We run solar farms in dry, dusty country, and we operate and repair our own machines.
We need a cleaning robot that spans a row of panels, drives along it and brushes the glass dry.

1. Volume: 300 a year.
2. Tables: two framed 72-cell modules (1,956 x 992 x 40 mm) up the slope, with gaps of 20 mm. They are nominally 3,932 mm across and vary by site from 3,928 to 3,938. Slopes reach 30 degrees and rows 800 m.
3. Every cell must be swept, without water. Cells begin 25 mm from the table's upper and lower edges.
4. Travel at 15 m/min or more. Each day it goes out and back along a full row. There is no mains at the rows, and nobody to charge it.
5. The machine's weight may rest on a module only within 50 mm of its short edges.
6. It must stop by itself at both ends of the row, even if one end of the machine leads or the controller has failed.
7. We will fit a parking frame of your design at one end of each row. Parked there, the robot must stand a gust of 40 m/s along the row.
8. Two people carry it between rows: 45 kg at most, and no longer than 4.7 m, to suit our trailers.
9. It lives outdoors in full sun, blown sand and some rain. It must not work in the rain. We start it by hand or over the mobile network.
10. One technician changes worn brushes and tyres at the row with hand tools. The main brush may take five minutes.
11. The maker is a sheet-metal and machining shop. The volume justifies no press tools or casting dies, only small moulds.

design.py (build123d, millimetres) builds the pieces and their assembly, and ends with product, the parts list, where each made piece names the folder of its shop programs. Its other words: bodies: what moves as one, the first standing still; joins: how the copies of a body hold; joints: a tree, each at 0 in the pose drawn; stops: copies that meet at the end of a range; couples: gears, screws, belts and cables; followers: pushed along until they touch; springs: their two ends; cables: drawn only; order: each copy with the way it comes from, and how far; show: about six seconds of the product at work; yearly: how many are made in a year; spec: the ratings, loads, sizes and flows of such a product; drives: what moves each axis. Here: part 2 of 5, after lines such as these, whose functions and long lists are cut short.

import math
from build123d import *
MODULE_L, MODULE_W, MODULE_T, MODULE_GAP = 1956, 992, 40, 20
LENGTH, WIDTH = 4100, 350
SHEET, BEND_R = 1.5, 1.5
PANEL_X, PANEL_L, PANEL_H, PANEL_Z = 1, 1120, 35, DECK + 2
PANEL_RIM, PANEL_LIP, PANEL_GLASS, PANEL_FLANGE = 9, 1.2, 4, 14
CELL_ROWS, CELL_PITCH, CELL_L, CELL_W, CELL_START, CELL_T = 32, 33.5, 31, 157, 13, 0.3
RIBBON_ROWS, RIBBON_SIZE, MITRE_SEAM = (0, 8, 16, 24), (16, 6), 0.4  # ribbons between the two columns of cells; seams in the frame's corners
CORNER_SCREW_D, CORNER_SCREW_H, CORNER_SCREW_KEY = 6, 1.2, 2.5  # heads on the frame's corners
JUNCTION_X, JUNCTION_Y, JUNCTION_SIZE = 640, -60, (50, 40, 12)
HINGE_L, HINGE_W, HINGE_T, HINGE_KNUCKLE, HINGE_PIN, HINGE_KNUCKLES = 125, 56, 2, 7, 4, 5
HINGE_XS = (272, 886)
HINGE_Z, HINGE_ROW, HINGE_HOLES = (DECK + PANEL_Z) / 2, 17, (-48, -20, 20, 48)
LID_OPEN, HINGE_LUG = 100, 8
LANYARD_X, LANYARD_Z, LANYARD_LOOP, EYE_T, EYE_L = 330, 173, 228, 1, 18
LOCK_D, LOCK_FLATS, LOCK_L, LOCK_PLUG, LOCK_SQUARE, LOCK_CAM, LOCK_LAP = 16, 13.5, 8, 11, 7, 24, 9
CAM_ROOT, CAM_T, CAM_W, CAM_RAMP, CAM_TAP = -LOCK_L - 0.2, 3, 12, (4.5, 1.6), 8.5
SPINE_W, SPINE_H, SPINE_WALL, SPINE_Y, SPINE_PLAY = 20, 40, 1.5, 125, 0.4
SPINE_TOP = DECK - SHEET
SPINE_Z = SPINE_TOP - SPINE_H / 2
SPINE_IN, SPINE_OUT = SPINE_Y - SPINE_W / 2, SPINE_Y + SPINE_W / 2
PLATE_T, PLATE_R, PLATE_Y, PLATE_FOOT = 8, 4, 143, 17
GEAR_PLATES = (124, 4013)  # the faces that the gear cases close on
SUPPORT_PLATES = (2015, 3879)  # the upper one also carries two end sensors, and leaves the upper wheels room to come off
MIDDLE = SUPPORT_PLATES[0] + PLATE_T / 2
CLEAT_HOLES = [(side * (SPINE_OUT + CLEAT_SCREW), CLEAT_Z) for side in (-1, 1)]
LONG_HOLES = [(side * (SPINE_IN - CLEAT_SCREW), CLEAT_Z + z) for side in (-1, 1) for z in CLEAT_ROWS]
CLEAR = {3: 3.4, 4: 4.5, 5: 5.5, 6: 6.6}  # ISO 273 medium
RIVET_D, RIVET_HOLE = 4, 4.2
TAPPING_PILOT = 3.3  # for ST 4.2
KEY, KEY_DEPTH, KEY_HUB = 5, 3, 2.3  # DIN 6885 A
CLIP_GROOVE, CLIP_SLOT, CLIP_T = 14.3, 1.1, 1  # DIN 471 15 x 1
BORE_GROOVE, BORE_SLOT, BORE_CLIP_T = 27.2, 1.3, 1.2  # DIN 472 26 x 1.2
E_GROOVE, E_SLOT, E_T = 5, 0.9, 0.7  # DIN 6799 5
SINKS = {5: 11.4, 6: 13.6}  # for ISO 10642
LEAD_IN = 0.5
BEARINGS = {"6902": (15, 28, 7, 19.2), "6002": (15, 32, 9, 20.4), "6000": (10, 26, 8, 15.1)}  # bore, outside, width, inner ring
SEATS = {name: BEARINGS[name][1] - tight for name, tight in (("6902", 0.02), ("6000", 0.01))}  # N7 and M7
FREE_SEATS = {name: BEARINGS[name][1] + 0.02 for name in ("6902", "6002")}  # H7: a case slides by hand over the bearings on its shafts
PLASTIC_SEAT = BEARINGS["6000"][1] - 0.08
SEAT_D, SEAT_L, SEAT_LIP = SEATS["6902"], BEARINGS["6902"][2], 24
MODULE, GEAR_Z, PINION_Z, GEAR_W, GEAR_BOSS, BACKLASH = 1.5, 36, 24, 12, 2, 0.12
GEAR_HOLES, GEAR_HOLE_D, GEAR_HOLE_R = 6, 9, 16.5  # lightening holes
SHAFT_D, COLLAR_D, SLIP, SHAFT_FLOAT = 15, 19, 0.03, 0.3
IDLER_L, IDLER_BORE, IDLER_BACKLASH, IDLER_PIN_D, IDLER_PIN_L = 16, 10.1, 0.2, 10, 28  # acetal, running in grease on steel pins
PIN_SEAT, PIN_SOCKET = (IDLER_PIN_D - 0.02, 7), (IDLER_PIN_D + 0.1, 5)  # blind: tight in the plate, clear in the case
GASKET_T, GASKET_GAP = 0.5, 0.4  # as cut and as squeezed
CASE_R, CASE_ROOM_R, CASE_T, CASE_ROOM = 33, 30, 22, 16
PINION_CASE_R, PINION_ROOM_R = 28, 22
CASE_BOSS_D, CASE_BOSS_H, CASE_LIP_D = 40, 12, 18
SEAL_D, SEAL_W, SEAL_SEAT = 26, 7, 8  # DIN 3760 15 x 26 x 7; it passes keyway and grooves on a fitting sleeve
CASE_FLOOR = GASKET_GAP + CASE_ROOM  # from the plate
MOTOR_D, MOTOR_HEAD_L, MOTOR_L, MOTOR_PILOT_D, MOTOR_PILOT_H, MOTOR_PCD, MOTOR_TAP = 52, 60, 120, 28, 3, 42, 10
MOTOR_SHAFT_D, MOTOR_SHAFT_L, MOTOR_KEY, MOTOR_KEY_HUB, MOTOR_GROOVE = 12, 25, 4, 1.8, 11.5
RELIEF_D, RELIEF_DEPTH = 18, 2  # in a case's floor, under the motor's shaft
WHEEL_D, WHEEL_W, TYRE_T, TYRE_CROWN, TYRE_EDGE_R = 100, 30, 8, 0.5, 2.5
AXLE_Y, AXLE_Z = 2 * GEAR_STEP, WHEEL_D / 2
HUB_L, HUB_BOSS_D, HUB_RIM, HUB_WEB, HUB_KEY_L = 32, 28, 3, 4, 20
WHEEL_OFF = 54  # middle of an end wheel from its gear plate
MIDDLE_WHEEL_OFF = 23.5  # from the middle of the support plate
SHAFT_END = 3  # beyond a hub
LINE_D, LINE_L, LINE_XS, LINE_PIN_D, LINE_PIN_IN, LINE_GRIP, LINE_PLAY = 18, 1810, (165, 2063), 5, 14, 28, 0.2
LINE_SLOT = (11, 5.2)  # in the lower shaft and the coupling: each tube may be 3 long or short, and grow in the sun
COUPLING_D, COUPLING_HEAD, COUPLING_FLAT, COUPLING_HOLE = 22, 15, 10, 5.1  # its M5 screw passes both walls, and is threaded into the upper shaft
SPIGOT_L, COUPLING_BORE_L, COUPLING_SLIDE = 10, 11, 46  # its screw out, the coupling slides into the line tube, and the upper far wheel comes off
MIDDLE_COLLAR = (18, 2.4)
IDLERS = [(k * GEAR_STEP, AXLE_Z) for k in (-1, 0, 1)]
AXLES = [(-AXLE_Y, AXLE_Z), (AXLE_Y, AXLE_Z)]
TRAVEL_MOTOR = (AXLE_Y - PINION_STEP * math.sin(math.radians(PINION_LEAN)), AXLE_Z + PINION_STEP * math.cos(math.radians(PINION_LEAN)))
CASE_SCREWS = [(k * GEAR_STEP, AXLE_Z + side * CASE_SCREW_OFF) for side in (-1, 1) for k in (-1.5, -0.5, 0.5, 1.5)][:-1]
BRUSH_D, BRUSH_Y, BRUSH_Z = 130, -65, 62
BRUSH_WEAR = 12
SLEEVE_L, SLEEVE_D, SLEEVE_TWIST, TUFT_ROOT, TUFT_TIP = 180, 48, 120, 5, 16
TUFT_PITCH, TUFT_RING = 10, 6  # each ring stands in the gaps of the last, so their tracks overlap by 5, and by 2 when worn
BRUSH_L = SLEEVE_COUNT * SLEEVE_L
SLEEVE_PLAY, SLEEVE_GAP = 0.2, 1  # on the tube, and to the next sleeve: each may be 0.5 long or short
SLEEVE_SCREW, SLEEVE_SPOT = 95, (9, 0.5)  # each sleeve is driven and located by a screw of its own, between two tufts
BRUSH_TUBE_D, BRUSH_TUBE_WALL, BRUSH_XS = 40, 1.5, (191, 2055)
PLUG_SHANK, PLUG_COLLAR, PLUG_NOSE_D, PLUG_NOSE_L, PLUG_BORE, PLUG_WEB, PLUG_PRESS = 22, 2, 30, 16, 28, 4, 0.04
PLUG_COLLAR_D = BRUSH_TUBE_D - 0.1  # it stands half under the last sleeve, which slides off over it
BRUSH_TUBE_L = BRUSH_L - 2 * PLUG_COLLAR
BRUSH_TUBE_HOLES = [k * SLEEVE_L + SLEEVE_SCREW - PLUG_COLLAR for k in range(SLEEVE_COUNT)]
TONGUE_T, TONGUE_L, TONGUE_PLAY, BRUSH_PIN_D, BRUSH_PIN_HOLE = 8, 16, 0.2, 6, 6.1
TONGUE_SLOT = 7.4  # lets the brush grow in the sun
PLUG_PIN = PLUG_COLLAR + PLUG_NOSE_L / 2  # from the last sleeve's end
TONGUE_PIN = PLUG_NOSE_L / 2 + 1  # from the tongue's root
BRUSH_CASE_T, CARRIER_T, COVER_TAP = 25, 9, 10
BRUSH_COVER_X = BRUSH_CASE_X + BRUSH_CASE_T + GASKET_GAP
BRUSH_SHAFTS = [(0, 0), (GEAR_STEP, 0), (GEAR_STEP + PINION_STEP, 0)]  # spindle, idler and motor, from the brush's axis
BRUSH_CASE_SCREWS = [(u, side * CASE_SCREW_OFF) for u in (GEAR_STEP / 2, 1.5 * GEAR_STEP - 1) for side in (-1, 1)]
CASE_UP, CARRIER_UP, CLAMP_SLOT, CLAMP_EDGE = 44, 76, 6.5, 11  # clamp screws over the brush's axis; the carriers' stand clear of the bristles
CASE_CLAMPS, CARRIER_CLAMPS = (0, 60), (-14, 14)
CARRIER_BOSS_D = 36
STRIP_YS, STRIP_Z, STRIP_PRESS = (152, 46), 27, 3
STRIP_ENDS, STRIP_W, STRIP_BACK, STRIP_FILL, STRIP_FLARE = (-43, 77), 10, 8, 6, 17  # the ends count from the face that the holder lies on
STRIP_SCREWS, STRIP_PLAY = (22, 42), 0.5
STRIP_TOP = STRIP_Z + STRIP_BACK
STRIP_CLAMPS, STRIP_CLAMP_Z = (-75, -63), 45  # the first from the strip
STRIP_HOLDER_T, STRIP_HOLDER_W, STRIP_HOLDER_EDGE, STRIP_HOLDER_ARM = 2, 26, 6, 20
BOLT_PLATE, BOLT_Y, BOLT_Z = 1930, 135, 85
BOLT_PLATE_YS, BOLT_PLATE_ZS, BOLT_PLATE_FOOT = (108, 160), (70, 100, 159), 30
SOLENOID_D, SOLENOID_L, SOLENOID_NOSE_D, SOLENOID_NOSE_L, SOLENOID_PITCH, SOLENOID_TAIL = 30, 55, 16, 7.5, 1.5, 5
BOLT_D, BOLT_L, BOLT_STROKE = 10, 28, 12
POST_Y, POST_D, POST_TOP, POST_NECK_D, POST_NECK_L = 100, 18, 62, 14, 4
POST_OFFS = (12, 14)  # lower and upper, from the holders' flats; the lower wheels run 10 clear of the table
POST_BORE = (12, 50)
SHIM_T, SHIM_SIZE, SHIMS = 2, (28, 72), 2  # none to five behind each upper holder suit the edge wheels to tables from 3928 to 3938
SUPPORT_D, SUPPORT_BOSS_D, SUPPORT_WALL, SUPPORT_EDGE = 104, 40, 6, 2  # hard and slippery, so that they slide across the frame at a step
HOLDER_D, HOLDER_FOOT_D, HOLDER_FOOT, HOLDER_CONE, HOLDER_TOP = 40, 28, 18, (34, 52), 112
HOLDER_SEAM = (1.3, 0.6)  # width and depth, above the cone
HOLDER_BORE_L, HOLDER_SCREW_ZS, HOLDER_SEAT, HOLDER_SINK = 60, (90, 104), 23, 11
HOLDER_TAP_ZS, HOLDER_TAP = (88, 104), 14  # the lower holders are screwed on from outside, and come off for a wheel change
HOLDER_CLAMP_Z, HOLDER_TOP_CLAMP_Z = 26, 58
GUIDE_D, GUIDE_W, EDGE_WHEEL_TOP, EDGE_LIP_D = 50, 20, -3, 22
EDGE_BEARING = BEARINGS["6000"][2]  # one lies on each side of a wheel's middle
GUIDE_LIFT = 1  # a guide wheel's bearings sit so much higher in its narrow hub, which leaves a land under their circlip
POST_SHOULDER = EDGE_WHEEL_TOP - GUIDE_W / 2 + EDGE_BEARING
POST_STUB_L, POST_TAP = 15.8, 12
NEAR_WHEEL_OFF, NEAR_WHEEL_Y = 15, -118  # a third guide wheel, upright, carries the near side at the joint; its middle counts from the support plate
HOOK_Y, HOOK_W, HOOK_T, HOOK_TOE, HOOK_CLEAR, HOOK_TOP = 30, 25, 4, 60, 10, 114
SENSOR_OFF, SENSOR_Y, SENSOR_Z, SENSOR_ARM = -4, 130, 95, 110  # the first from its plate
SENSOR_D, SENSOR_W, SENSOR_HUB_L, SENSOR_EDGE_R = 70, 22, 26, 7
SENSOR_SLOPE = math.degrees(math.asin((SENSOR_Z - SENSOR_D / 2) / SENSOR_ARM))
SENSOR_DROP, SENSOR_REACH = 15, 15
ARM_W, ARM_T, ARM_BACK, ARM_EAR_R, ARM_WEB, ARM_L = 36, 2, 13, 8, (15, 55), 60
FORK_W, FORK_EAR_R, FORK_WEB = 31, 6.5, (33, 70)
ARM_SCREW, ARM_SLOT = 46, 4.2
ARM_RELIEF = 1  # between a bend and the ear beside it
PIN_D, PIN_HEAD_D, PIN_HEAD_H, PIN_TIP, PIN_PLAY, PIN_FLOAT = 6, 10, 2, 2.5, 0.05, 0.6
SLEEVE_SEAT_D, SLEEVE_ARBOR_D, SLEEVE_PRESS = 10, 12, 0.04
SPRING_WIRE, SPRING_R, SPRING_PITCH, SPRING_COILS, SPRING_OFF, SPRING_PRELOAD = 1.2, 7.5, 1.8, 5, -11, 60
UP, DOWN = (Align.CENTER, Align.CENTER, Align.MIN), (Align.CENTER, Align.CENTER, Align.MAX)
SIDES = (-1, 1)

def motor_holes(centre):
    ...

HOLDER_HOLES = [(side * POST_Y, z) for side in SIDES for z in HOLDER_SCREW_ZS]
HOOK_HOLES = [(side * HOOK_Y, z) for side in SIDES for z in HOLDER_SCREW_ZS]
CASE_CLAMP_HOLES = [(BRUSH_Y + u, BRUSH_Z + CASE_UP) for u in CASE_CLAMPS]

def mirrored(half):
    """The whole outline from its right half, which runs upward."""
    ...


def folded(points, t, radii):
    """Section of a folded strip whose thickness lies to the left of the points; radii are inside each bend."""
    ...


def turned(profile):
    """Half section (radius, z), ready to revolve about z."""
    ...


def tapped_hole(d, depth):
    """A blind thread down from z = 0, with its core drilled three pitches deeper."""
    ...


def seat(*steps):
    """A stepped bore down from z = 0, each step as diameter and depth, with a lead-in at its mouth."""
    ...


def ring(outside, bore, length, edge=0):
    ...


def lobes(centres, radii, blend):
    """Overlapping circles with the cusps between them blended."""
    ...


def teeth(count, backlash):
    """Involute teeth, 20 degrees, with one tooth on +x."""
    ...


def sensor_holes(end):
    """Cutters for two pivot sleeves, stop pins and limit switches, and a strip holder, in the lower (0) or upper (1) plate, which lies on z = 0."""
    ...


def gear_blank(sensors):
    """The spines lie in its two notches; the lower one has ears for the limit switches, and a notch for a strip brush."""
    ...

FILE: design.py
def gear_plate(lower):
    """Lid of a gear case, which lies on its face z = 0."""
    with BuildPart() as plate:
        extrude(gear_blank(lower), PLATE_T, dir=(0, 0, 1))
        with Locations(*[Location((y, z, 0), (180, 0, 0)) for y, z in AXLES]):
            add(seat((SEAT_D, SEAT_L), (SEAT_LIP, PLATE_T)), mode=Mode.SUBTRACT)
        with Locations(*[Location((y, z, 0), (180, 0, 0)) for y, z in IDLERS]):
            add(seat(PIN_SEAT), mode=Mode.SUBTRACT)
        with Locations(*CASE_SCREWS):
            Hole(4 / 2)
        with Locations(*LONG_HOLES, *(CASE_CLAMP_HOLES if lower else HOLDER_HOLES + HOOK_HOLES)):
            Hole(6 / 2)
        if lower:
            with Locations(TRAVEL_MOTOR):
                Hole(MOTOR_PILOT_D / 2)
            with Locations(*[Location((y, z, 0), (180, 0, 0)) for y, z in motor_holes(TRAVEL_MOTOR)]):
                CounterSinkHole(CLEAR[5] / 2, SINKS[5] / 2, counter_sink_angle=90)
            add(sensor_holes(0), mode=Mode.SUBTRACT)
    return plate.part


def make_lower_gear_plate():
    return gear_plate(True)


def make_upper_gear_plate():
    return gear_plate(False)


def bolt_blank():
    (near, far), (foot, waist, top) = BOLT_PLATE_YS, BOLT_PLATE_ZS
    with BuildSketch() as blank:
        Polygon((BOLT_Y - BOLT_PLATE_FOOT / 2, foot), (BOLT_Y + BOLT_PLATE_FOOT / 2, foot), (far, waist), (far, top), (near, top), (near, waist), align=None)
        fillet(blank.vertices(), PLATE_R)
        with Locations((SPINE_Y, SPINE_Z)):
            Rectangle(SPINE_W + 2 * SPINE_PLAY, SPINE_H + 2 * SPINE_PLAY, mode=Mode.SUBTRACT)
    return blank.sketch


def make_bolt_plate():
    """Carries the storm lock, and passes the wind's push from the far spine to its bolt."""
    with BuildPart() as plate:
        extrude(bolt_blank(), PLATE_T, dir=(0, 0, 1))
        with Locations(CLEAT_HOLES[1]):
            Hole(6 / 2)
        with Locations((BOLT_Y, BOLT_Z)):
            Hole(SOLENOID_NOSE_D / 2)
    return plate.part


# ---------------------------------------------------------------- travel drive


def case_outline():
    with BuildSketch() as outline:
        with Locations((0, AXLE_Z)):
            SlotCenterToCenter(2 * AXLE_Y, 2 * CASE_R)
        with Locations(TRAVEL_MOTOR):
            Circle(PINION_CASE_R)
        fillet([v for v in outline.vertices() if abs(math.dist((v.X, v.Y), TRAVEL_MOTOR) - PINION_CASE_R) < 1e-3 and v.Y < TRAVEL_MOTOR[1] - 1], 10)
    return outline.sketch


def case_room():
    return lobes([*AXLES, *IDLERS, TRAVEL_MOTOR], [CASE_ROOM_R] * 5 + [PINION_ROOM_R], 2)


def make_gear_case():
    bearing = CASE_ROOM + BEARINGS["6002"][2]
    with BuildPart() as case:
        extrude(case_outline(), CASE_T, dir=(0, 0, -1))
        with Locations(*[(y, z, -CASE_T) for y, z in AXLES]):
            Cylinder(CASE_BOSS_D / 2, CASE_BOSS_H, align=DOWN)
        extrude(case_room(), CASE_ROOM, dir=(0, 0, -1), mode=Mode.SUBTRACT)
        with Locations(*[(y, z, -CASE_ROOM) for y, z in AXLES]):
            steps = (FREE_SEATS["6002"], bearing), (SEAL_D, bearing + SEAL_SEAT), (CASE_LIP_D, CASE_T + CASE_BOSS_H)
            add(seat(*[(d, depth - CASE_ROOM) for d, depth in steps]), mode=Mode.SUBTRACT)
        with Locations(*[(y, z, -CASE_ROOM) for y, z in IDLERS]):
            add(seat(PIN_SOCKET), mode=Mode.SUBTRACT)
        with Locations((*TRAVEL_MOTOR, -CASE_ROOM)):
            Hole(RELIEF_D / 2, RELIEF_DEPTH)
        with Locations(*CASE_SCREWS):
            Hole(CLEAR[4] / 2)
    return case.part


def gasket(outline, room, screws):
    with BuildPart() as part:
        extrude(outline, GASKET_T, dir=(0, 0, 1))
        extrude(room, GASKET_T, dir=(0, 0, 1), mode=Mode.SUBTRACT)
        with Locations(*screws):
            Hole(CLEAR[4] / 2)
    return part.part


def make_case_gasket():
    return gasket(case_outline(), case_room(), CASE_SCREWS)


def wheel_blank(count, bore, boss):
    """Turned blank of a gear: its teeth lie under z = 0, and its boss stands above."""
    r, b = MODULE * (count + 2) / 2, bore / 2
    outside = [(r, -GEAR_W), (r, 0), *([(COLLAR_D / 2, 0), (COLLAR_D / 2, boss)] if boss else [])]
    return [(b + LEAD_IN, -GEAR_W), *outside, (b + LEAD_IN, boss), (b, boss - LEAD_IN), (b, LEAD_IN - GEAR_W)]


def spur_wheel(count, bore, boss=0, key=0, key_hub=0):
    with BuildPart() as wheel:
        revolve(turned(wheel_blank(count, bore, boss)), Axis.Z)
        extrude(teeth(count, BACKLASH), 2 * GEAR_W, both=True, mode=Mode.INTERSECT)
        if key:
            Box(bore / 2 + key_hub, key, 4 * GEAR_W, align=(Align.MIN, Align.CENTER, Align.CENTER), mode=Mode.SUBTRACT)
        if count == GEAR_Z:
            with PolarLocations(GEAR_HOLE_R, GEAR_HOLES, 180 / GEAR_HOLES):
                Hole(GEAR_HOLE_D / 2)
    return wheel.part


def make_gear():
    return spur_wheel(GEAR_Z, SHAFT_D, GEAR_BOSS, KEY, KEY_HUB)


def bossed_hub(d, width, boss_d, length, bore):
    """Profile of a disc with a boss on each side."""
    half = [(d / 2, width / 2), (boss_d / 2, width / 2), (boss_d / 2, length / 2), (bore / 2 + LEAD_IN, length / 2), (bore / 2, length / 2 - LEAD_IN)]
    return [(r, -z) for r, z in reversed(half)] + half


IDLER = bossed_hub(MODULE * (GEAR_Z + 2), GEAR_W, COLLAR_D, IDLER_L, IDLER_BORE)


def make_idler():
    with BuildPart() as idler:
        revolve(turned(IDLER), Axis.Z)
        extrude(teeth(GEAR_Z, IDLER_BACKLASH), IDLER_L, both=True, mode=Mode.INTERSECT)
    return idler.part


def make_pinion():
    return spur_wheel(PINION_Z, MOTOR_SHAFT_D, 0, MOTOR_KEY, MOTOR_KEY_HUB)


def stepped(*steps):
    """Profile of a shaft from its steps (diameter, from, to), chamfered at both ends."""
    profile = [point for d, a, b in steps for point in ((d / 2, a), (d / 2, b))]
    (r0, z0), (r1, z1) = profile[0], profile[-1]
    return [(0, z0), (r0 - LEAD_IN, z0), (r0, z0 + LEAD_IN), *profile[1:-1], (r1, z1 - LEAD_IN), (r1 - LEAD_IN, z1), (0, z1)]


def shaft(profile, grooves=(), keyways=(), cross_holes=(), cross_threads=(), slots=(), tongues=()):
    """grooves: where each circlip groove starts; keyways: middle and length; cross holes and threads: place and diameter; slots: middle; tongues: root and way."""
    with BuildPart() as part:
        revolve(turned(profile), Axis.Z)
        for z in grooves:
            with Locations((0, 0, z)):
                add(ring(2 * SHAFT_D, CLIP_GROOVE, CLIP_SLOT), mode=Mode.SUBTRACT)
        for z, length in keyways:
            with BuildSketch(Plane.YZ.offset(SHAFT_D / 2 - KEY_DEPTH)):
                with Locations((0, z)):
                    SlotOverall(length, KEY, rotation=90)
            extrude(amount=KEY, mode=Mode.SUBTRACT)
        for z, d in (*cross_holes, *cross_threads):
            with Locations(Location((0, 0, z), (0, 90, 0))):
                Hole(d / 2)
        for z in slots:
            with BuildSketch(Plane.YZ):
                with Locations((0, z)):
                    SlotOverall(*LINE_SLOT, rotation=90)
            extrude(amount=SHAFT_D, both=True, mode=Mode.SUBTRACT)
        for root, way in tongues:
            with Locations(*[(side * (TONGUE_T + SHAFT_D) / 2, 0, root + way * TONGUE_L) for side in SIDES]):
                Box(SHAFT_D, 2 * SHAFT_D, 2 * TONGUE_L, mode=Mode.SUBTRACT)
            with BuildSketch(Plane.YZ):
                with Locations((0, root + way * TONGUE_PIN)):
                    SlotOverall(TONGUE_SLOT, BRUSH_PIN_HOLE, rotation=90)
            extrude(amount=TONGUE_T, both=True, mode=Mode.SUBTRACT)
    return part.part


def hub_grooves(middle):
    return [middle - HUB_L / 2 - CLIP_SLOT, middle + HUB_L / 2]


GEAR_FACE = -GEAR_BOSS - GEAR_W  # shafts count from the face of their gear plate
GEAR_KEYWAY = (GEAR_FACE + GEAR_W / 2 + 1, GEAR_W)
COLLAR = (COLLAR_D, SHAFT_FLOAT - CASE_FLOOR, GEAR_FACE)
LINE_END_D = SHAFT_D - LINE_PLAY


HUB_FACE = -WHEEL_OFF - HUB_L / 2  # the lower one


def wheel_shaft(line=0):
    """Sizes of a gearbox shaft; line: the line shaft joins it above (1), or below (-1), where the coupling holds the wheel on."""
    out, seal = HUB_FACE - (SPIGOT_L if line < 0 else SHAFT_END), HUB_FACE + HUB_L + SHAFT_END
    steps, joint = [(SHAFT_D - SLIP, out, seal), (SHAFT_D, seal, COLLAR[1]), COLLAR, (SHAFT_D, GEAR_FACE, SEAT_L)], {}
    if line > 0:
        mouth = LINE_XS[0] - GEAR_PLATES[0]
        steps, joint = [*steps, (LINE_END_D, SEAT_L, mouth + LINE_GRIP)], {"slots": [mouth + LINE_PIN_IN]}
    if line < 0:
        joint = {"cross_threads": [(HUB_FACE - SPIGOT_L / 2, 5)]}
    return dict(profile=stepped(*steps), grooves=hub_grooves(-WHEEL_OFF)[line < 0:], keyways=[(-WHEEL_OFF, HUB_KEY_L), GEAR_KEYWAY], **joint)


def middle_shaft():
    """Sizes of the middle shaft, which counts from the middle of its plate."""
    mouth, hub = LINE_XS[1] - MIDDLE, MIDDLE_WHEEL_OFF + HUB_L / 2 + SHAFT_END
    end, seat_end = mouth + LINE_GRIP, PLATE_T / 2 + 1
    collar = (MIDDLE_COLLAR[0], PLATE_T / 2 - SEAT_L - MIDDLE_COLLAR[1], PLATE_T / 2 - SEAT_L)  # the bearing lies between it and a circlip
    steps = (LINE_END_D, -end, -hub), (SHAFT_D - SLIP, -hub, collar[1]), collar, (SHAFT_D, collar[2], seat_end), (SHAFT_D - SLIP, seat_end, hub), (LINE_END_D, hub, end)
    wheels = [side * MIDDLE_WHEEL_OFF for side in SIDES]
    grooves = [PLATE_T / 2, *[z for middle in wheels for z in hub_grooves(middle)]]
    return dict(profile=stepped(*steps), grooves=grooves, keyways=[(z, HUB_KEY_L) for z in wheels], cross_holes=[(side * (mouth + LINE_PIN_IN), LINE_PIN_D) for side in SIDES])


def make_near_shaft():
    return shaft(**wheel_shaft())


def make_lower_shaft():
    return shaft(**wheel_shaft(1))


def make_upper_shaft():
    return shaft(**wheel_shaft(-1))


def make_middle_shaft():
    return shaft(**middle_shaft())


TUBE_MOUTH = LINE_XS[1] + LINE_L - GEAR_PLATES[1] - HUB_FACE  # the coupling counts from the hub that it bears on
COUPLING = stepped((LINE_END_D, TUBE_MOUTH - LINE_GRIP, -COUPLING_HEAD), (COUPLING_D, -COUPLING_HEAD, 0))
COUPLING_SLOT = (TUBE_MOUTH - LINE_PIN_IN + COUPLING_SLIDE / 2, LINE_SLOT[0] + COUPLING_SLIDE)  # middle and length


def make_coupling():
    with BuildPart() as coupling:
        revolve(turned(COUPLING), Axis.Z)
        add(seat((SHAFT_D, COUPLING_BORE_L)), mode=Mode.SUBTRACT)
        with BuildSketch(Plane.YZ):
            with Locations((0, COUPLING_SLOT[0])):
                SlotOverall(COUPLING_SLOT[1], LINE_SLOT[1], rotation=90)
        extrude(amount=SHAFT_D, both=True, mode=Mode.SUBTRACT)
        with Locations((COUPLING_FLAT + COUPLING_D / 2, 0, 0)):
            Box(COUPLING_D, COUPLING_D, 2 * COUPLING_BORE_L, mode=Mode.SUBTRACT)
        with Locations(Location((0, 0, -SPIGOT_L / 2), (0, 90, 0))):
            Hole(COUPLING_HOLE / 2)
    return coupling.part


def make_line_tube():
    with BuildPart() as tube:
        add(ring(LINE_D, SHAFT_D, LINE_L))
        with Locations(*[Location((0, 0, z), (0, 90, 0)) for z in (LINE_PIN_IN, LINE_L - LINE_PIN_IN)]):
            Hole(LINE_PIN_D / 2)
    return tube.part


# ---------------------------------------------------------------- wheels


def tyre(d, width, edge_r):
    """Crowned tread, moulded on to its hub."""
    r, w = d / 2, width / 2
    with BuildPart() as part:
        with BuildSketch(Plane.XZ) as half:
            with BuildLine():
                Polyline((r - TYRE_CROWN, -w), (r - TYRE_T, -w), (r - TYRE_T, w), (r - TYRE_CROWN, w))
                ThreePointArc((r - TYRE_CROWN, w), (r, 0), (r - TYRE_CROWN, -w))
            make_face()
            fillet(half.vertices().group_by(Axis.X)[-1], edge_r)
        revolve(axis=Axis.Z)
    return part.part


def make_tyre():
    return tyre(WHEEL_D, WHEEL_W, TYRE_EDGE_R)


def make_guide_tyre():
    return tyre(GUIDE_D, GUIDE_W, TYRE_EDGE_R)


def make_sensor_tyre():
    return tyre(SENSOR_D, SENSOR_W, SENSOR_EDGE_R)


def dishes(boss_d, rim_d, web):
    """The recesses on both sides of a large wheel's web."""
    with BuildPart() as recess:
        with BuildSketch(Plane.XY.offset(web / 2)):
            Circle(rim_d / 2)
            Circle(boss_d / 2, mode=Mode.SUBTRACT)
        extrude(amount=WHEEL_W)
        mirror(about=Plane.XY)
    return recess.part


WHEEL_HUB = bossed_hub(WHEEL_D - 2 * TYRE_T, WHEEL_W, HUB_BOSS_D, HUB_L, SHAFT_D)  # metal rims are knurled to key their treads
WHEEL_DISH = (HUB_BOSS_D, WHEEL_D - 2 * (TYRE_T + HUB_RIM), HUB_WEB)
SUPPORT_DISH = (SUPPORT_BOSS_D, SUPPORT_D - 2 * SUPPORT_WALL, SUPPORT_WALL)
SENSOR_HUB = bossed_hub(SENSOR_D - 2 * TYRE_T, SENSOR_W, PIN_HEAD_D + 4, SENSOR_HUB_L, PIN_D + 0.1)


def make_wheel_hub():
    with BuildPart() as hub:
        revolve(turned(WHEEL_HUB), Axis.Z)
        add(dishes(*WHEEL_DISH), mode=Mode.SUBTRACT)
        Box(SHAFT_D / 2 + KEY_HUB, KEY, 2 * HUB_L, align=(Align.MIN, Align.CENTER, Align.CENTER), mode=Mode.SUBTRACT)
    return hub.part


def edge_hub(d, width, seat_d, edge=0, lift=0):
    """Profile of an edge wheel: its two bearings go in from below, against a lip."""
    r, w, bore, lip, floor = d / 2, width / 2, seat_d / 2, EDGE_LIP_D / 2, EDGE_BEARING + lift
    rim = [(r - edge, -w), (r, edge - w), (r, w - edge), (r - edge, w)] if edge else [(r, -w), (r, w)]
    return [(bore + LEAD_IN, -w), *rim, (lip, w), (lip, floor), (bore, floor), (bore, LEAD_IN - w)]


GUIDE_HUB = edge_hub(GUIDE_D - 2 * TYRE_T, GUIDE_W, SEATS["6000"], lift=GUIDE_LIFT)
SUPPORT_WHEEL = edge_hub(SUPPORT_D, WHEEL_W, PLASTIC_SEAT, SUPPORT_EDGE)


def make_guide_hub():
    """A circlip under its bearings keeps it from climbing off them."""
    with BuildPart() as hub:
        revolve(turned(GUIDE_HUB), Axis.Z)
        with Locations((0, 0, GUIDE_LIFT - EDGE_BEARING)):
            Cylinder(BORE_GROOVE / 2, BORE_SLOT, align=DOWN, mode=Mode.SUBTRACT)
    return hub.part


def make_support_wheel():
    """Its bearings lie between the lip and a circlip, which hold it when the sun has eased the press fit."""
    with BuildPart() as wheel:
        revolve(turned(SUPPORT_WHEEL), Axis.Z)
        with Locations((0, 0, -EDGE_BEARING)):
            Cylinder(BORE_GROOVE / 2, BORE_SLOT, align=DOWN, mode=Mode.SUBTRACT)
        add(dishes(*SUPPORT_DISH), mode=Mode.SUBTRACT)
    return wheel.part


def make_sensor_hub():
    with BuildPart() as hub:
        revolve(turned(SENSOR_HUB), Axis.Z)
    return hub.part


POST = stepped((BEARINGS["6000"][0], POST_SHOULDER - POST_STUB_L, POST_SHOULDER), (POST_NECK_D, POST_SHOULDER, POST_SHOULDER + POST_NECK_L), (POST_D - 2 * SLIP, POST_SHOULDER + POST_NECK_L, POST_TOP))
HOLDER = [(0, HOLDER_FOOT), (HOLDER_FOOT_D / 2 - 1, HOLDER_FOOT), (HOLDER_FOOT_D / 2, HOLDER_FOOT + 1), (HOLDER_FOOT_D / 2, HOLDER_CONE[0]), (HOLDER_D / 2 - 3, HOLDER_CONE[0]), (HOLDER_D / 2, HOLDER_CONE[1]), (HOLDER_D / 2, HOLDER_TOP), (0, HOLDER_TOP)]


def make_post():
    with BuildPart() as post:
        revolve(turned(POST), Axis.Z)
        with Locations(Location((0, 0, POST_SHOULDER - POST_STUB_L), (180, 0, 0))):
            add(tapped_hole(6, POST_TAP), mode=Mode.SUBTRACT)
        with Locations((0, 0, POST_TOP)):
            Hole(POST_BORE[0] / 2, POST_BORE[1])
    return post.part


NEAR_SHOULDER = GUIDE_LIFT + EDGE_BEARING  # the near wheel's axle counts from the wheel's middle
NEAR_AXLE = stepped((BEARINGS["6000"][0], NEAR_SHOULDER - POST_STUB_L, NEAR_SHOULDER), (POST_NECK_D, NEAR_SHOULDER, NEAR_WHEEL_OFF))


def make_near_axle():
    """One screw clamps it to the middle plate, together with its wheel."""
    with BuildPart() as axle:
        revolve(turned(NEAR_AXLE), Axis.Z)
        Hole(CLEAR[6] / 2)
    return axle.part


def holder_blank(off, flat_from):
    """Turned and bored, with two clamp threads, and a flat so far off its axis."""
    with BuildPart() as holder:
        revolve(turned(HOLDER), Axis.Z)
        with Locations(Location((0, 0, HOLDER_FOOT), (180, 0, 0))):
            add(seat((POST_D, HOLDER_BORE_L)), mode=Mode.SUBTRACT)
        with Locations((-off, 0, flat_from)):
            Box(HOLDER_D, HOLDER_D, HOLDER_TOP, align=(Align.MAX, Align.CENTER, Align.MIN), mode=Mode.SUBTRACT)
        with Locations(Location((0, 0, HOLDER_CLAMP_Z), (90, 0, 0)), Location((0, 0, HOLDER_CLAMP_Z), (0, -90, 0))):
            Cylinder(6 / 2, HOLDER_D, align=UP, mode=Mode.SUBTRACT)
    return holder.part


HOLDER_FLATS = (HOLDER_TAP_ZS[0] - 14, HOLDER_CONE[0])  # where the lower and the upper holder's flat starts


def make_post_holder():
    with BuildPart() as holder:
        add(holder_blank(POST_OFFS[0], HOLDER_FLATS[0]))
        with Locations((0, 0, HOLDER_CONE[1])):
            add(ring(2 * HOLDER_D, HOLDER_D - 2 * HOLDER_SEAM[1], HOLDER_SEAM[0]), mode=Mode.SUBTRACT)
        with Locations(*[Location((-POST_OFFS[0], 0, z), (0, -90, 0)) for z in HOLDER_TAP_ZS]):
            add(tapped_hole(6, HOLDER_TAP), mode=Mode.SUBTRACT)
        with Locations(Location((0, 0, HOLDER_TOP_CLAMP_Z), (0, 90, 0))):
            Cylinder(6 / 2, HOLDER_D, align=UP, mode=Mode.SUBTRACT)
    return holder.part


def make_upper_holder():
    """Its screws go right through the gear plate, with none to five shims."""
    with BuildPart() as holder:
        add(holder_blank(POST_OFFS[1], HOLDER_FLATS[1]))
        with Locations(*[Location((HOLDER_D / 2, 0, z), (0, 90, 0)) for z in HOLDER_SCREW_ZS]):
            CounterBoreHole(CLEAR[6] / 2, HOLDER_SINK / 2, HOLDER_D / 2 + POST_OFFS[1] - HOLDER_SEAT)
    return holder.part


def make_shim():
    """Slides in from the side, behind a loosened holder."""
    with BuildPart() as shim:
        with BuildSketch():
            with Locations((0, HOLDER_TOP)):
                RectangleRounded(*SHIM_SIZE, 2, align=(Align.CENTER, Align.MAX))
            with Locations(*[(SHIM_SIZE[0] / 2, z) for z in HOLDER_SCREW_ZS]):
                SlotCenterToCenter(SHIM_SIZE[0], CLEAR[6], mode=Mode.SUBTRACT)
        extrude(amount=SHIM_T)
    return shim.part


def make_hook():
    """Reaches under the upper or the lower frame, and catches the robot if it lifts."""
    toe = -MODULE_T - HOOK_CLEAR
    with BuildPart() as hook:
        extrude(Plane.XZ * folded([(0, HOOK_TOP), (0, toe), (-HOOK_TOE, toe)], HOOK_T, [HOOK_T + 1]), HOOK_W / 2, both=True)
        with Locations(*[Location((HOOK_T, 0, z), (0, 90, 0)) for z in HOLDER_SCREW_ZS]):
            Hole(CLEAR[6] / 2)
    return hook.part


# ---------------------------------------------------------------- end sensors


def channel(width, back, web, ear_r, eye, leg_end):
    """A sensor channel along x, its back at z = back over the web's length; each leg runs on to a round ear at x = eye."""
    bend = back - 2 * ARM_T - ARM_RELIEF
    with BuildPart() as part:
        extrude(Plane.YZ.offset(web[0]) * folded(mirrored([(width / 2, -ear_r), (width / 2, back)]), ARM_T, (ARM_T, ARM_T)), web[1] - web[0], dir=(1, 0, 0))
        with BuildSketch(*[Plane.XZ.offset(side * (width - ARM_T) / 2) for side in SIDES]):
            with Locations(((eye + leg_end) / 2, (bend - ear_r) / 2)):
                Rectangle(abs(leg_end - eye), bend + ear_r)
            with Locations((eye, 0)):
                Circle(ear_r)
                Circle(PIN_D / 2, mode=Mode.SUBTRACT)
        extrude(amount=ARM_T / 2, both=True)
    return part.part


def make_sensor_arm():
    with BuildPart() as arm:
        add(channel(ARM_W, ARM_BACK, ARM_WEB, ARM_EAR_R, 0, ARM_L))
        with Locations((ARM_SCREW, 0, ARM_BACK)):
            Hole(ARM_SLOT / 2)
    return arm.part


def make_sensor_fork():
    with BuildPart() as fork:
        add(channel(FORK_W, ARM_BACK - ARM_T, FORK_WEB, FORK_EAR_R, SENSOR_ARM, FORK_WEB[0]))
        with BuildSketch():
            with Locations((ARM_SCREW + SENSOR_REACH / 2, 0)):
                SlotOverall(SENSOR_REACH + 4, ARM_SLOT)
        extrude(amount=ARM_BACK, mode=Mode.SUBTRACT)
    return fork.part


def pin_profile(grip):
    return stepped((PIN_D - PIN_PLAY, -grip - PIN_FLOAT - E_SLOT - PIN_TIP, 0), (PIN_HEAD_D, 0, PIN_HEAD_H))


def headed_pin(grip):
    with BuildPart() as pin:
        revolve(turned(pin_profile(grip)), Axis.Z)
        with Locations((0, 0, -grip - PIN_FLOAT - E_SLOT)):
            add(ring(PIN_HEAD_D, E_GROOVE, E_SLOT), mode=Mode.SUBTRACT)
    return pin.part

def make_pivot_pin():
    return headed_pin(ARM_W)


def make_axle_pin():
    return headed_pin(FORK_W)


SLEEVE_ENDS = (SENSOR_OFF - FORK_W / 2, SENSOR_OFF + FORK_W / 2)
PIVOT_SLEEVE = stepped((SLEEVE_ARBOR_D, SLEEVE_ENDS[0], 0), (SLEEVE_SEAT_D + SLEEVE_PRESS, 0, SLEEVE_ENDS[1]))


def make_pivot_sleeve():
    with BuildPart() as sleeve:
        revolve(turned(PIVOT_SLEEVE), Axis.Z)
        Hole(PIN_D / 2)
    return sleeve.part


def spring_path():
    """Legs and coils of the near arm's spring: the first leg lies on the arm's back, the last on the spine."""
    rests = (math.hypot(ARM_WEB[0], ARM_BACK), 180 + SENSOR_SLOPE - math.degrees(math.atan2(ARM_BACK, ARM_WEB[0])))
    corner = Vector(SENSOR_Y - SPINE_OUT, SPINE_TOP - SPINE_H - SENSOR_Z)
    lean = lambda reach: math.degrees(math.acos((SPRING_R + SPRING_WIRE / 2) / reach))
    start = rests[1] + lean(rests[0])
    end = math.degrees(math.atan2(corner.Y, corner.X)) - lean(corner.length)
    height = SPRING_PITCH * (SPRING_COILS + (end - start) % 360 / 360)
    coils = Edge.make_helix(SPRING_PITCH, height, SPRING_R, (0, 0, -height / 2)).rotate(Axis.Z, start)
    first, last = [Vector((coils % end).X, (coils % end).Y).normalized() for end in (0, 1)]
    return [Edge.make_line(coils @ 0 - first * (rests[0] + 3), coils @ 0), coils, Edge.make_line(coils @ 1, coils @ 1 + last * (corner.length + 3))]


def make_arm_spring():
    path = Wire(spring_path())
    with BuildPart() as spring:
        with BuildSketch(Plane(path @ 0, z_dir=path % 0)):
            Circle(SPRING_WIRE / 2)
        sweep(path=path)
    return spring.part


# ---------------------------------------------------------------- brush and its drive


def brush_case_outline():
    """Round the spindle, idler and pinion."""
    with BuildSketch() as outline:
        SlotCenterPoint((BRUSH_SHAFTS[2][0] / 2, 0), BRUSH_SHAFTS[2], 2 * CASE_R)
    return outline.sketch


def brush_case_room():
    return lobes(BRUSH_SHAFTS, (CASE_ROOM_R, CASE_ROOM_R, PINION_ROOM_R), 2)


def clamp_slots(places, up):
    with BuildSketch() as slots:
        with Locations(*[(u, up + BRUSH_WEAR / 2) for u in places]):
            SlotOverall(BRUSH_WEAR + 6, CLAMP_SLOT, rotation=90)
    return slots.sketch


def brush_case_foot():
    left, right, top = CASE_CLAMPS[0], CASE_CLAMPS[1] + CLAMP_EDGE, CASE_UP + BRUSH_WEAR + CLAMP_EDGE
    with BuildSketch() as foot:
        add(brush_case_outline())
        with Locations((left - CLAMP_EDGE, 0)):
            Rectangle(right - left + CLAMP_EDGE, top, align=Align.MIN)
        fillet([v for v in foot.vertices() if v.Y > CASE_R - 5 and v.X < right + 1], 9)
    return foot.sketch


def make_brush_case():
    """Slides on the lower gear plate, on which its back z = 0 lies."""
    floor = BRUSH_CASE_T - CASE_ROOM
    with BuildPart() as case:
        extrude(brush_case_foot(), CARRIER_T, dir=(0, 0, 1))
        extrude(brush_case_outline(), BRUSH_CASE_T, dir=(0, 0, 1))
        extrude(Pos(0, 0, floor) * brush_case_room(), CASE_ROOM, dir=(0, 0, 1), mode=Mode.SUBTRACT)
        extrude(clamp_slots(CASE_CLAMPS, CASE_UP), CARRIER_T, dir=(0, 0, 1), mode=Mode.SUBTRACT)
        with Locations((0, 0, floor)):
            add(seat((FREE_SEATS["6902"], SEAT_L), (SEAT_LIP, SEAT_L + 0.5)), mode=Mode.SUBTRACT)
        with Locations((*BRUSH_SHAFTS[1], floor)):
            add(seat(PIN_SOCKET), mode=Mode.SUBTRACT)
        with Locations((*BRUSH_SHAFTS[2], floor)):
            Hole(RELIEF_D / 2, RELIEF_DEPTH)
        with Locations(*[(u, v, BRUSH_CASE_T) for u, v in BRUSH_CASE_SCREWS]):
            add(tapped_hole(4, COVER_TAP), mode=Mode.SUBTRACT)
    return case.part


def make_brush_cover():
    with BuildPart() as cover:
        extrude(brush_case_outline(), PLATE_T, dir=(0, 0, 1))
        with Locations(Rot(180, 0, 0)):
            add(seat((SEAT_D, SEAT_L), (SEAT_LIP, PLATE_T)), mode=Mode.SUBTRACT)
        with Locations(Location((*BRUSH_SHAFTS[1], 0), (180, 0, 0))):
            add(seat(PIN_SEAT), mode=Mode.SUBTRACT)
        with Locations(BRUSH_SHAFTS[2]):
            Hole(MOTOR_PILOT_D / 2)
        with Locations(*[Location((u, v, 0), (180, 0, 0)) for u, v in motor_holes(BRUSH_SHAFTS[2])]):
            CounterSinkHole(CLEAR[5] / 2, SINKS[5] / 2, counter_sink_angle=90)
        with Locations(*BRUSH_CASE_SCREWS):
            Hole(CLEAR[4] / 2)
    return cover.part


def make_brush_gasket():
    return gasket(brush_case_outline(), brush_case_room(), BRUSH_CASE_SCREWS)


def carrier_outline():
    half, top, r = CARRIER_CLAMPS[1] + CLAMP_EDGE, CARRIER_UP + BRUSH_WEAR + CLAMP_EDGE, CARRIER_BOSS_D / 2 + 6
    with BuildSketch() as outline:
        Polygon(*mirrored([(r, -r), (half, top)]), align=None)
        fillet(outline.vertices(), 9)
    return outline.sketch


def make_brush_carrier():
    """Its boss stands in the slot of a support plate, on which its face z = 0 lies."""
    with BuildPart() as carrier:
        extrude(carrier_outline(), CARRIER_T, dir=(0, 0, 1))
        Cylinder(CARRIER_BOSS_D / 2, PLATE_T, align=DOWN)
        extrude(clamp_slots(CARRIER_CLAMPS, CARRIER_UP), CARRIER_T, dir=(0, 0, 1), mode=Mode.SUBTRACT)
        with Locations((0, 0, CARRIER_T)):
            add(seat((SEAT_D, 2 * SEAT_L), (SEAT_LIP, CARRIER_T + PLATE_T)), mode=Mode.SUBTRACT)
    return carrier.part


def tongue(brush, way):
    """x of the root of the tongue that goes into the lower (way 1) or upper (way -1) end of a brush."""
    return BRUSH_XS[brush] + (way < 0) * BRUSH_L - way * (PLUG_PIN + TONGUE_PIN)


def drive_spindle():
    """Sizes of the driven spindle, which counts from the inside of the brush cover."""
    root = tongue(0, 1) - BRUSH_COVER_X
    steps = (SHAFT_D, -CASE_FLOOR - SEAT_L + 0.2, COLLAR[1]), COLLAR, (SHAFT_D, GEAR_FACE, SEAT_L), (SHAFT_D - SLIP, SEAT_L, root + TONGUE_L)
    return dict(profile=stepped(*steps), keyways=[GEAR_KEYWAY], tongues=[(root, 1)])


def idle_spindle(through):
    """Sizes of a carrier's spindle, which counts from its collar; through: it has a tongue at both ends."""
    collar = SUPPORT_PLATES[0] + PLATE_T + CARRIER_T
    low, high, clip = tongue(0, -1) - collar, tongue(1, 1) - collar, -2 * SEAT_L - CLIP_SLOT
    steps, tongues = [(SHAFT_D - SLIP, low - TONGUE_L, clip), (SHAFT_D, clip, 0), (COLLAR_D, 0, 2.5)], [(low, -1)]
    if through:
        steps, tongues = [*steps, (SHAFT_D - SLIP, 2.5, high + TONGUE_L)], [*tongues, (high, 1)]
    return dict(profile=stepped(*steps), grooves=[clip], tongues=tongues)


def make_drive_spindle():
    return shaft(**drive_spindle())


def make_middle_spindle():
    return shaft(**idle_spindle(True))


def make_end_spindle():
    return shaft(**idle_spindle(False))


def make_brush_tube():
    with BuildPart() as tube:
        add(ring(BRUSH_TUBE_D, BRUSH_TUBE_D - 2 * BRUSH_TUBE_WALL, BRUSH_TUBE_L))
        with Locations(*[Location((BRUSH_TUBE_D / 2, 0, z), (0, 90, 0)) for z in BRUSH_TUBE_HOLES]):
            Hole(TAPPING_PILOT / 2, 2 * BRUSH_TUBE_WALL)
    return tube.part


PLUG_SHANK_D = BRUSH_TUBE_D - 2 * BRUSH_TUBE_WALL + PLUG_PRESS  # the knurl throws it up by 0.4 more, which the raw tube needs
BRUSH_PLUG = stepped((PLUG_SHANK_D, -PLUG_SHANK, -PLUG_COLLAR), (PLUG_COLLAR_D, -PLUG_COLLAR, PLUG_COLLAR), (PLUG_NOSE_D, PLUG_COLLAR, PLUG_COLLAR + PLUG_NOSE_L))


def make_brush_plug():
    with BuildPart() as plug:
        revolve(turned(BRUSH_PLUG), Axis.Z)
        with Locations((0, 0, -PLUG_WEB)):
            Cylinder(PLUG_BORE / 2, PLUG_SHANK, align=DOWN, mode=Mode.SUBTRACT)
        with Locations((0, 0, PLUG_COLLAR)):  # takes the spindle's tongue
            Box(TONGUE_T + TONGUE_PLAY, 2 * PLUG_NOSE_D, 2 * PLUG_NOSE_L, align=UP, mode=Mode.SUBTRACT)
        with Locations(Location((0, 0, PLUG_PIN), (0, 90, 0))):
            Hole(BRUSH_PIN_HOLE / 2)
    return plug.part


def make_strip_holder():
    """Slides on a plate, on which its face x = 0 lies, and holds a strip brush under its foot."""
    t, edge, middle = STRIP_HOLDER_T, STRIP_HOLDER_EDGE, sum(STRIP_CLAMPS) / 2
    root, near, far = 2 * t + 1, middle - STRIP_HOLDER_W / 2, middle + STRIP_HOLDER_W / 2
    inner, outer = STRIP_SCREWS[0] - edge, STRIP_SCREWS[1] + edge
    corners = [(inner + STRIP_HOLDER_ARM, near), (outer, -edge), (outer, edge), (inner, edge), (inner, far)]
    with BuildPart() as holder:
        extrude(Plane.XZ.offset(-middle) * folded([(0, STRIP_CLAMP_Z + BRUSH_WEAR + edge), (0, STRIP_TOP), (root, STRIP_TOP)], t, [t]), STRIP_HOLDER_W / 2, both=True)
        with BuildSketch(Plane.XY.offset(STRIP_TOP)) as foot:
            Polygon((root, near), *corners, (root, far), align=None)
            fillet([v for v in foot.vertices() if v.X > root + 1], PLATE_R)
            with Locations(*[(x, 0) for x in STRIP_SCREWS]):
                Circle(CLEAR[4] / 2, mode=Mode.SUBTRACT)
        extrude(amount=t)
        with BuildSketch(Plane.YZ):
            with Locations(*[(y, STRIP_CLAMP_Z + BRUSH_WEAR / 2) for y in STRIP_CLAMPS]):
                SlotOverall(BRUSH_WEAR + 4, CLEAR[4], rotation=90)
        extrude(amount=t, mode=Mode.SUBTRACT)
    return holder.part


# ---------------------------------------------------------------- bought units


def make_brush_sleeve():
    """Plastic sleeve with spiral rows of nylon tufts, and a seat for its screw. A tuft is one cone"""
    root, turn = SLEEVE_D / 2 - 1, 180 / TUFT_RING + SLEEVE_TWIST * TUFT_PITCH / SLEEVE_L
    tuft = math.sqrt(BRUSH_D**2 - TUFT_TIP**2) / 2 - root
    with BuildPart() as sleeve:
        with Locations((0, 0, SLEEVE_GAP / 2)):
            add(ring(SLEEVE_D, BRUSH_TUBE_D + SLEEVE_PLAY, SLEEVE_L - SLEEVE_GAP))
        with Locations(Location((SLEEVE_D / 2, 0, SLEEVE_SCREW), (0, 90, 0))):
            CounterBoreHole(CLEAR[4] / 2, SLEEVE_SPOT[0] / 2, SLEEVE_SPOT[1], SLEEVE_D / 4)
        with Locations(*[Location((0, 0, (k + 0.5) * TUFT_PITCH), (0, 0, k * turn)) for k in range(SLEEVE_L // TUFT_PITCH)]):
            with PolarLocations(root, TUFT_RING):
                Cone(TUFT_ROOT / 2, TUFT_TIP / 2, tuft, rotation=(0, 90, 0), align=UP)
    return sleeve.part


def make_strip_brush():
    """An aluminium lath whose tufts fan out at its ends. The tufts are one wall"""
    low, high = STRIP_ENDS
    with BuildPart() as strip:
        with Locations((low, 0, STRIP_Z)):
            Box(high - low, STRIP_W, STRIP_BACK, align=(Align.MIN, Align.CENTER, Align.MIN))
        with Locations(*[(x, 0) for x in STRIP_SCREWS]):
            Hole(4 / 2)
        with BuildSketch(Plane.XZ):
            Polygon((low, STRIP_Z), (low - STRIP_FLARE, -STRIP_PRESS), (high + STRIP_FLARE, -STRIP_PRESS), (high, STRIP_Z), align=None)
        extrude(amount=STRIP_FILL / 2, both=True)
    return strip.part


def make_storm_lock():
    """A tubular solenoid, whose threaded nose and bolt point to +z."""
    with BuildPart() as lock:
        Cylinder(SOLENOID_D / 2, SOLENOID_L, align=DOWN)
        chamfer(lock.edges().filter_by(GeomType.CIRCLE), 1)
        Cylinder(SOLENOID_NOSE_D / 2, SOLENOID_NOSE_L, align=UP)
        with Locations((0, 0, -SOLENOID_L)):
            Cylinder(4, SOLENOID_TAIL, align=DOWN)  # cable outlet
        with Locations((0, 0, SOLENOID_NOSE_L)):
            Hole(BOLT_D / 2 + 0.05, BOLT_L)
    return lock.part


def make_storm_bolt():
    with BuildPart() as bolt:
        Cylinder(BOLT_D / 2, BOLT_L, align=DOWN)
        fillet(bolt.edges().sort_by(Axis.Z)[-1], 1.5)
    return bolt.part


def make_motor(brake=0):
    """Planetary head, brushless motor, and a brake of that length; the pilot and the shaft point to -z."""
    with BuildPart() as motor:
        Cylinder(MOTOR_D / 2, MOTOR_L + brake, align=UP)
        chamfer(motor.edges().sort_by(Axis.Z)[-1], 2)
        with Locations(*[(0, 0, z) for z in (MOTOR_HEAD_L, MOTOR_L)[:2 if brake else 1]]):
            add(ring(2 * MOTOR_D, MOTOR_D - 2, 2), mode=Mode.SUBTRACT)
        with Locations((0, 0, MOTOR_L + brake)):
            Cylinder(6, 6, align=UP)  # cable outlet
        Cylinder(MOTOR_PILOT_D / 2 - 0.02, MOTOR_PILOT_H, align=DOWN)
        Cylinder(SHAFT_D / 2 + 0.03, 40, mode=Mode.SUBTRACT)
        with Locations(*motor_holes((0, 0))):
            Cylinder(5 / 2, MOTOR_TAP, align=UP, mode=Mode.SUBTRACT)
    return motor.part


def make_motor_shaft():
    shoulder = PLATE_T + GEAR_BOSS
    with BuildPart() as part:
        revolve(turned(stepped((MOTOR_SHAFT_D - 0.02, -MOTOR_SHAFT_L, -shoulder), (SHAFT_D, -shoulder, 19.9))), Axis.Z)
        with Locations((0, 0, -shoulder - GEAR_W - CLIP_SLOT)):
            add(ring(SHAFT_D, MOTOR_GROOVE, CLIP_SLOT), mode=Mode.SUBTRACT)
        with BuildSketch(Plane.YZ):  # its key
            with Locations((0, -shoulder - GEAR_W / 2)):
                SlotOverall(GEAR_W - 2, MOTOR_KEY, rotation=90)
        extrude(amount=MOTOR_SHAFT_D / 2 + MOTOR_KEY_HUB - 0.3)
    return part.part


def make_panel_frame():
    """Its rivet holes are drilled through the hinges and the lanyard's eye at assembly."""
    with BuildPart() as frame:
        Box(PANEL_L, WIDTH, PANEL_H, align=UP)
        Box(PANEL_L - 2 * PANEL_RIM, WIDTH - 2 * PANEL_RIM, 2 * PANEL_H, mode=Mode.SUBTRACT)
        with Locations((0, 0, SHEET)):
            Box(PANEL_L - 2 * SHEET, WIDTH - 2 * SHEET, PANEL_H - SHEET - PANEL_LIP, align=UP, mode=Mode.SUBTRACT)
        with BuildSketch(Plane.XY, Plane.XY.offset(PANEL_H - PANEL_LIP - PANEL_GLASS - SHEET)):  # rear flange, and the ledge under the glass
            Rectangle(PANEL_L, WIDTH)
            Rectangle(PANEL_L - 2 * PANEL_FLANGE, WIDTH - 2 * PANEL_FLANGE, mode=Mode.SUBTRACT)
        extrude(amount=SHEET)
        with BuildSketch(Plane.XZ.offset(WIDTH / 2)):
            with Locations(*[(x + u - PANEL_X - PANEL_L / 2, HINGE_Z + HINGE_ROW - PANEL_Z) for x in HINGE_XS for u in HINGE_HOLES]):
                Circle(RIVET_HOLE / 2)
        extrude(amount=-SHEET, mode=Mode.SUBTRACT)
        with Locations(Location((LANYARD_X - PANEL_X - PANEL_L / 2, WIDTH / 2, LANYARD_Z - PANEL_Z), (-90, 0, 0))):
            Hole(RIVET_HOLE / 2, SHEET)
        with Locations(*[Location((a * PANEL_L / 2, b * WIDTH / 2, PANEL_H), (0, 0, 45 * a * b)) for a in SIDES for b in SIDES]):
            Box(3 * PANEL_RIM, MITRE_SEAM, 2 * MITRE_SEAM, mode=Mode.SUBTRACT)
        with Locations((0, 0, PANEL_H)), GridLocations(PANEL_L - PANEL_RIM, WIDTH - PANEL_RIM, 2, 2):
            Cone(CORNER_SCREW_D / 2, CORNER_SCREW_D / 3, CORNER_SCREW_H, align=UP)
        with BuildSketch(Plane.XY.offset(PANEL_H + CORNER_SCREW_H)):
            with GridLocations(PANEL_L - PANEL_RIM, WIDTH - PANEL_RIM, 2, 2):
                RegularPolygon(CORNER_SCREW_KEY / 2, 6, major_radius=False)
        extrude(amount=-CORNER_SCREW_H - 2 * MITRE_SEAM, mode=Mode.SUBTRACT)
    return frame.part


def make_panel_cells():
    with BuildPart() as cells:
        with Locations((CELL_START + (CELL_ROWS * CELL_PITCH - PANEL_L) / 2, 0, PANEL_H - PANEL_LIP)):
            with GridLocations(CELL_PITCH, CELL_W + 1, CELL_ROWS, 2):
                Box(CELL_L, CELL_W, CELL_T, align=UP)
        with Locations(*[(CELL_START + row * CELL_PITCH - PANEL_L / 2, 0, PANEL_H - PANEL_LIP) for row in RIBBON_ROWS]):
            Box(*RIBBON_SIZE, CELL_T, align=UP, mode=Mode.SUBTRACT)
    return cells.part


def make_panel_laminate():
    back = PANEL_H - PANEL_LIP - PANEL_GLASS
    with BuildPart() as laminate:
        with Locations((0, 0, back)):
            Box(PANEL_L - 2 * SHEET - 0.2, WIDTH - 2 * SHEET - 0.2, PANEL_GLASS, align=UP)
        with Locations((JUNCTION_X - PANEL_X - PANEL_L / 2, JUNCTION_Y, back)):
            Box(*JUNCTION_SIZE, align=DOWN)
    return laminate.part


def hinge_leaf(side, knuckles):
    pitch, r = HINGE_L / HINGE_KNUCKLES, HINGE_KNUCKLE / 2
    with BuildPart() as leaf:
        with Locations((side * (HINGE_W / 2 + r + 0.2) / 2, 0, 0)):
            Box(HINGE_W / 2 - r - 0.2, HINGE_L, HINGE_T, align=UP)
        fillet(leaf.edges().filter_by(Axis.Z).group_by(Axis.X)[-1 if side > 0 else 0], 3)
        for k in knuckles:
            y, wide = (k + 0.5) * pitch - HINGE_L / 2, pitch - 0.2 * (side > 0)
            with Locations((side * (r + 0.2) / 2, y, 0)):
                Box(r + 0.2, wide, HINGE_T, align=UP)
            with Locations(Location((0, y, r), (90, 0, 0))):
                Cylinder(r, wide)
            if side > 0:  # the lug that lies on the housing when the lid is open
                with Locations(Location((0, y, r), (0, LID_OPEN, 0)) * Pos(Z=-r)):
                    Box(HINGE_LUG, wide, HINGE_T, align=(Align.MAX, Align.CENTER, Align.MIN))
            elif k:
                with Locations((0, y - pitch, 0)):
                    Box(2 * HINGE_LUG + 2, pitch, HINGE_T, align=UP, mode=Mode.SUBTRACT)
        with Locations(*[(side * HINGE_ROW, u) for u in HINGE_HOLES]):
            Hole(RIVET_HOLE / 2)
        with Locations(Location((0, 0, r), (90, 0, 0))):
            Cylinder(HINGE_PIN / 2 + 0.03 * (side > 0), HINGE_L, mode=Mode.SUBTRACT if side > 0 else Mode.ADD)
    return leaf.part


def make_fixed_leaf():
    return hinge_leaf(-1, range(0, HINGE_KNUCKLES, 2))


def make_moving_leaf():
    return hinge_leaf(1, range(1, HINGE_KNUCKLES, 2))


def make_lanyard_eye():
    """The rope leaves it along -x."""
    with BuildPart() as eye:
        with BuildSketch():
            Circle(5)
            Rectangle(EYE_L / 2, 4, align=(Align.MAX, Align.CENTER))
            Circle(CLEAR[4] / 2, mode=Mode.SUBTRACT)
        extrude(amount=EYE_T)
        with Locations(Location((-EYE_L, 0, 2), (0, 90, 0))):
            Cylinder(2, EYE_L / 2 + 1, align=UP)
    return eye.part


def make_lock_barrel():
    with BuildPart() as barrel:
        Cylinder(LOCK_D / 2, LOCK_L, align=DOWN)
        Box(LOCK_D, LOCK_FLATS, 2 * LOCK_L, mode=Mode.INTERSECT)
        Cylinder(19 / 2, 2, align=UP)
        Hole(LOCK_PLUG / 2 + 0.05)
    return barrel.part


def make_lock_plug():
    with BuildPart() as plug:
        with Locations((0, 0, 2)):
            Cylinder(LOCK_PLUG / 2, 2 - CAM_ROOT, align=DOWN)
            Box(2.3, 6.8, LOCK_L, mode=Mode.SUBTRACT)
        with Locations((0, 0, CAM_ROOT)):
            Box(LOCK_SQUARE, LOCK_SQUARE, CAM_T - 0.2, align=DOWN)
        with Locations((0, 0, CAM_ROOT - CAM_T)):
            Cylinder(4 / 2, CAM_TAP, align=UP, mode=Mode.SUBTRACT)
    return plug.part
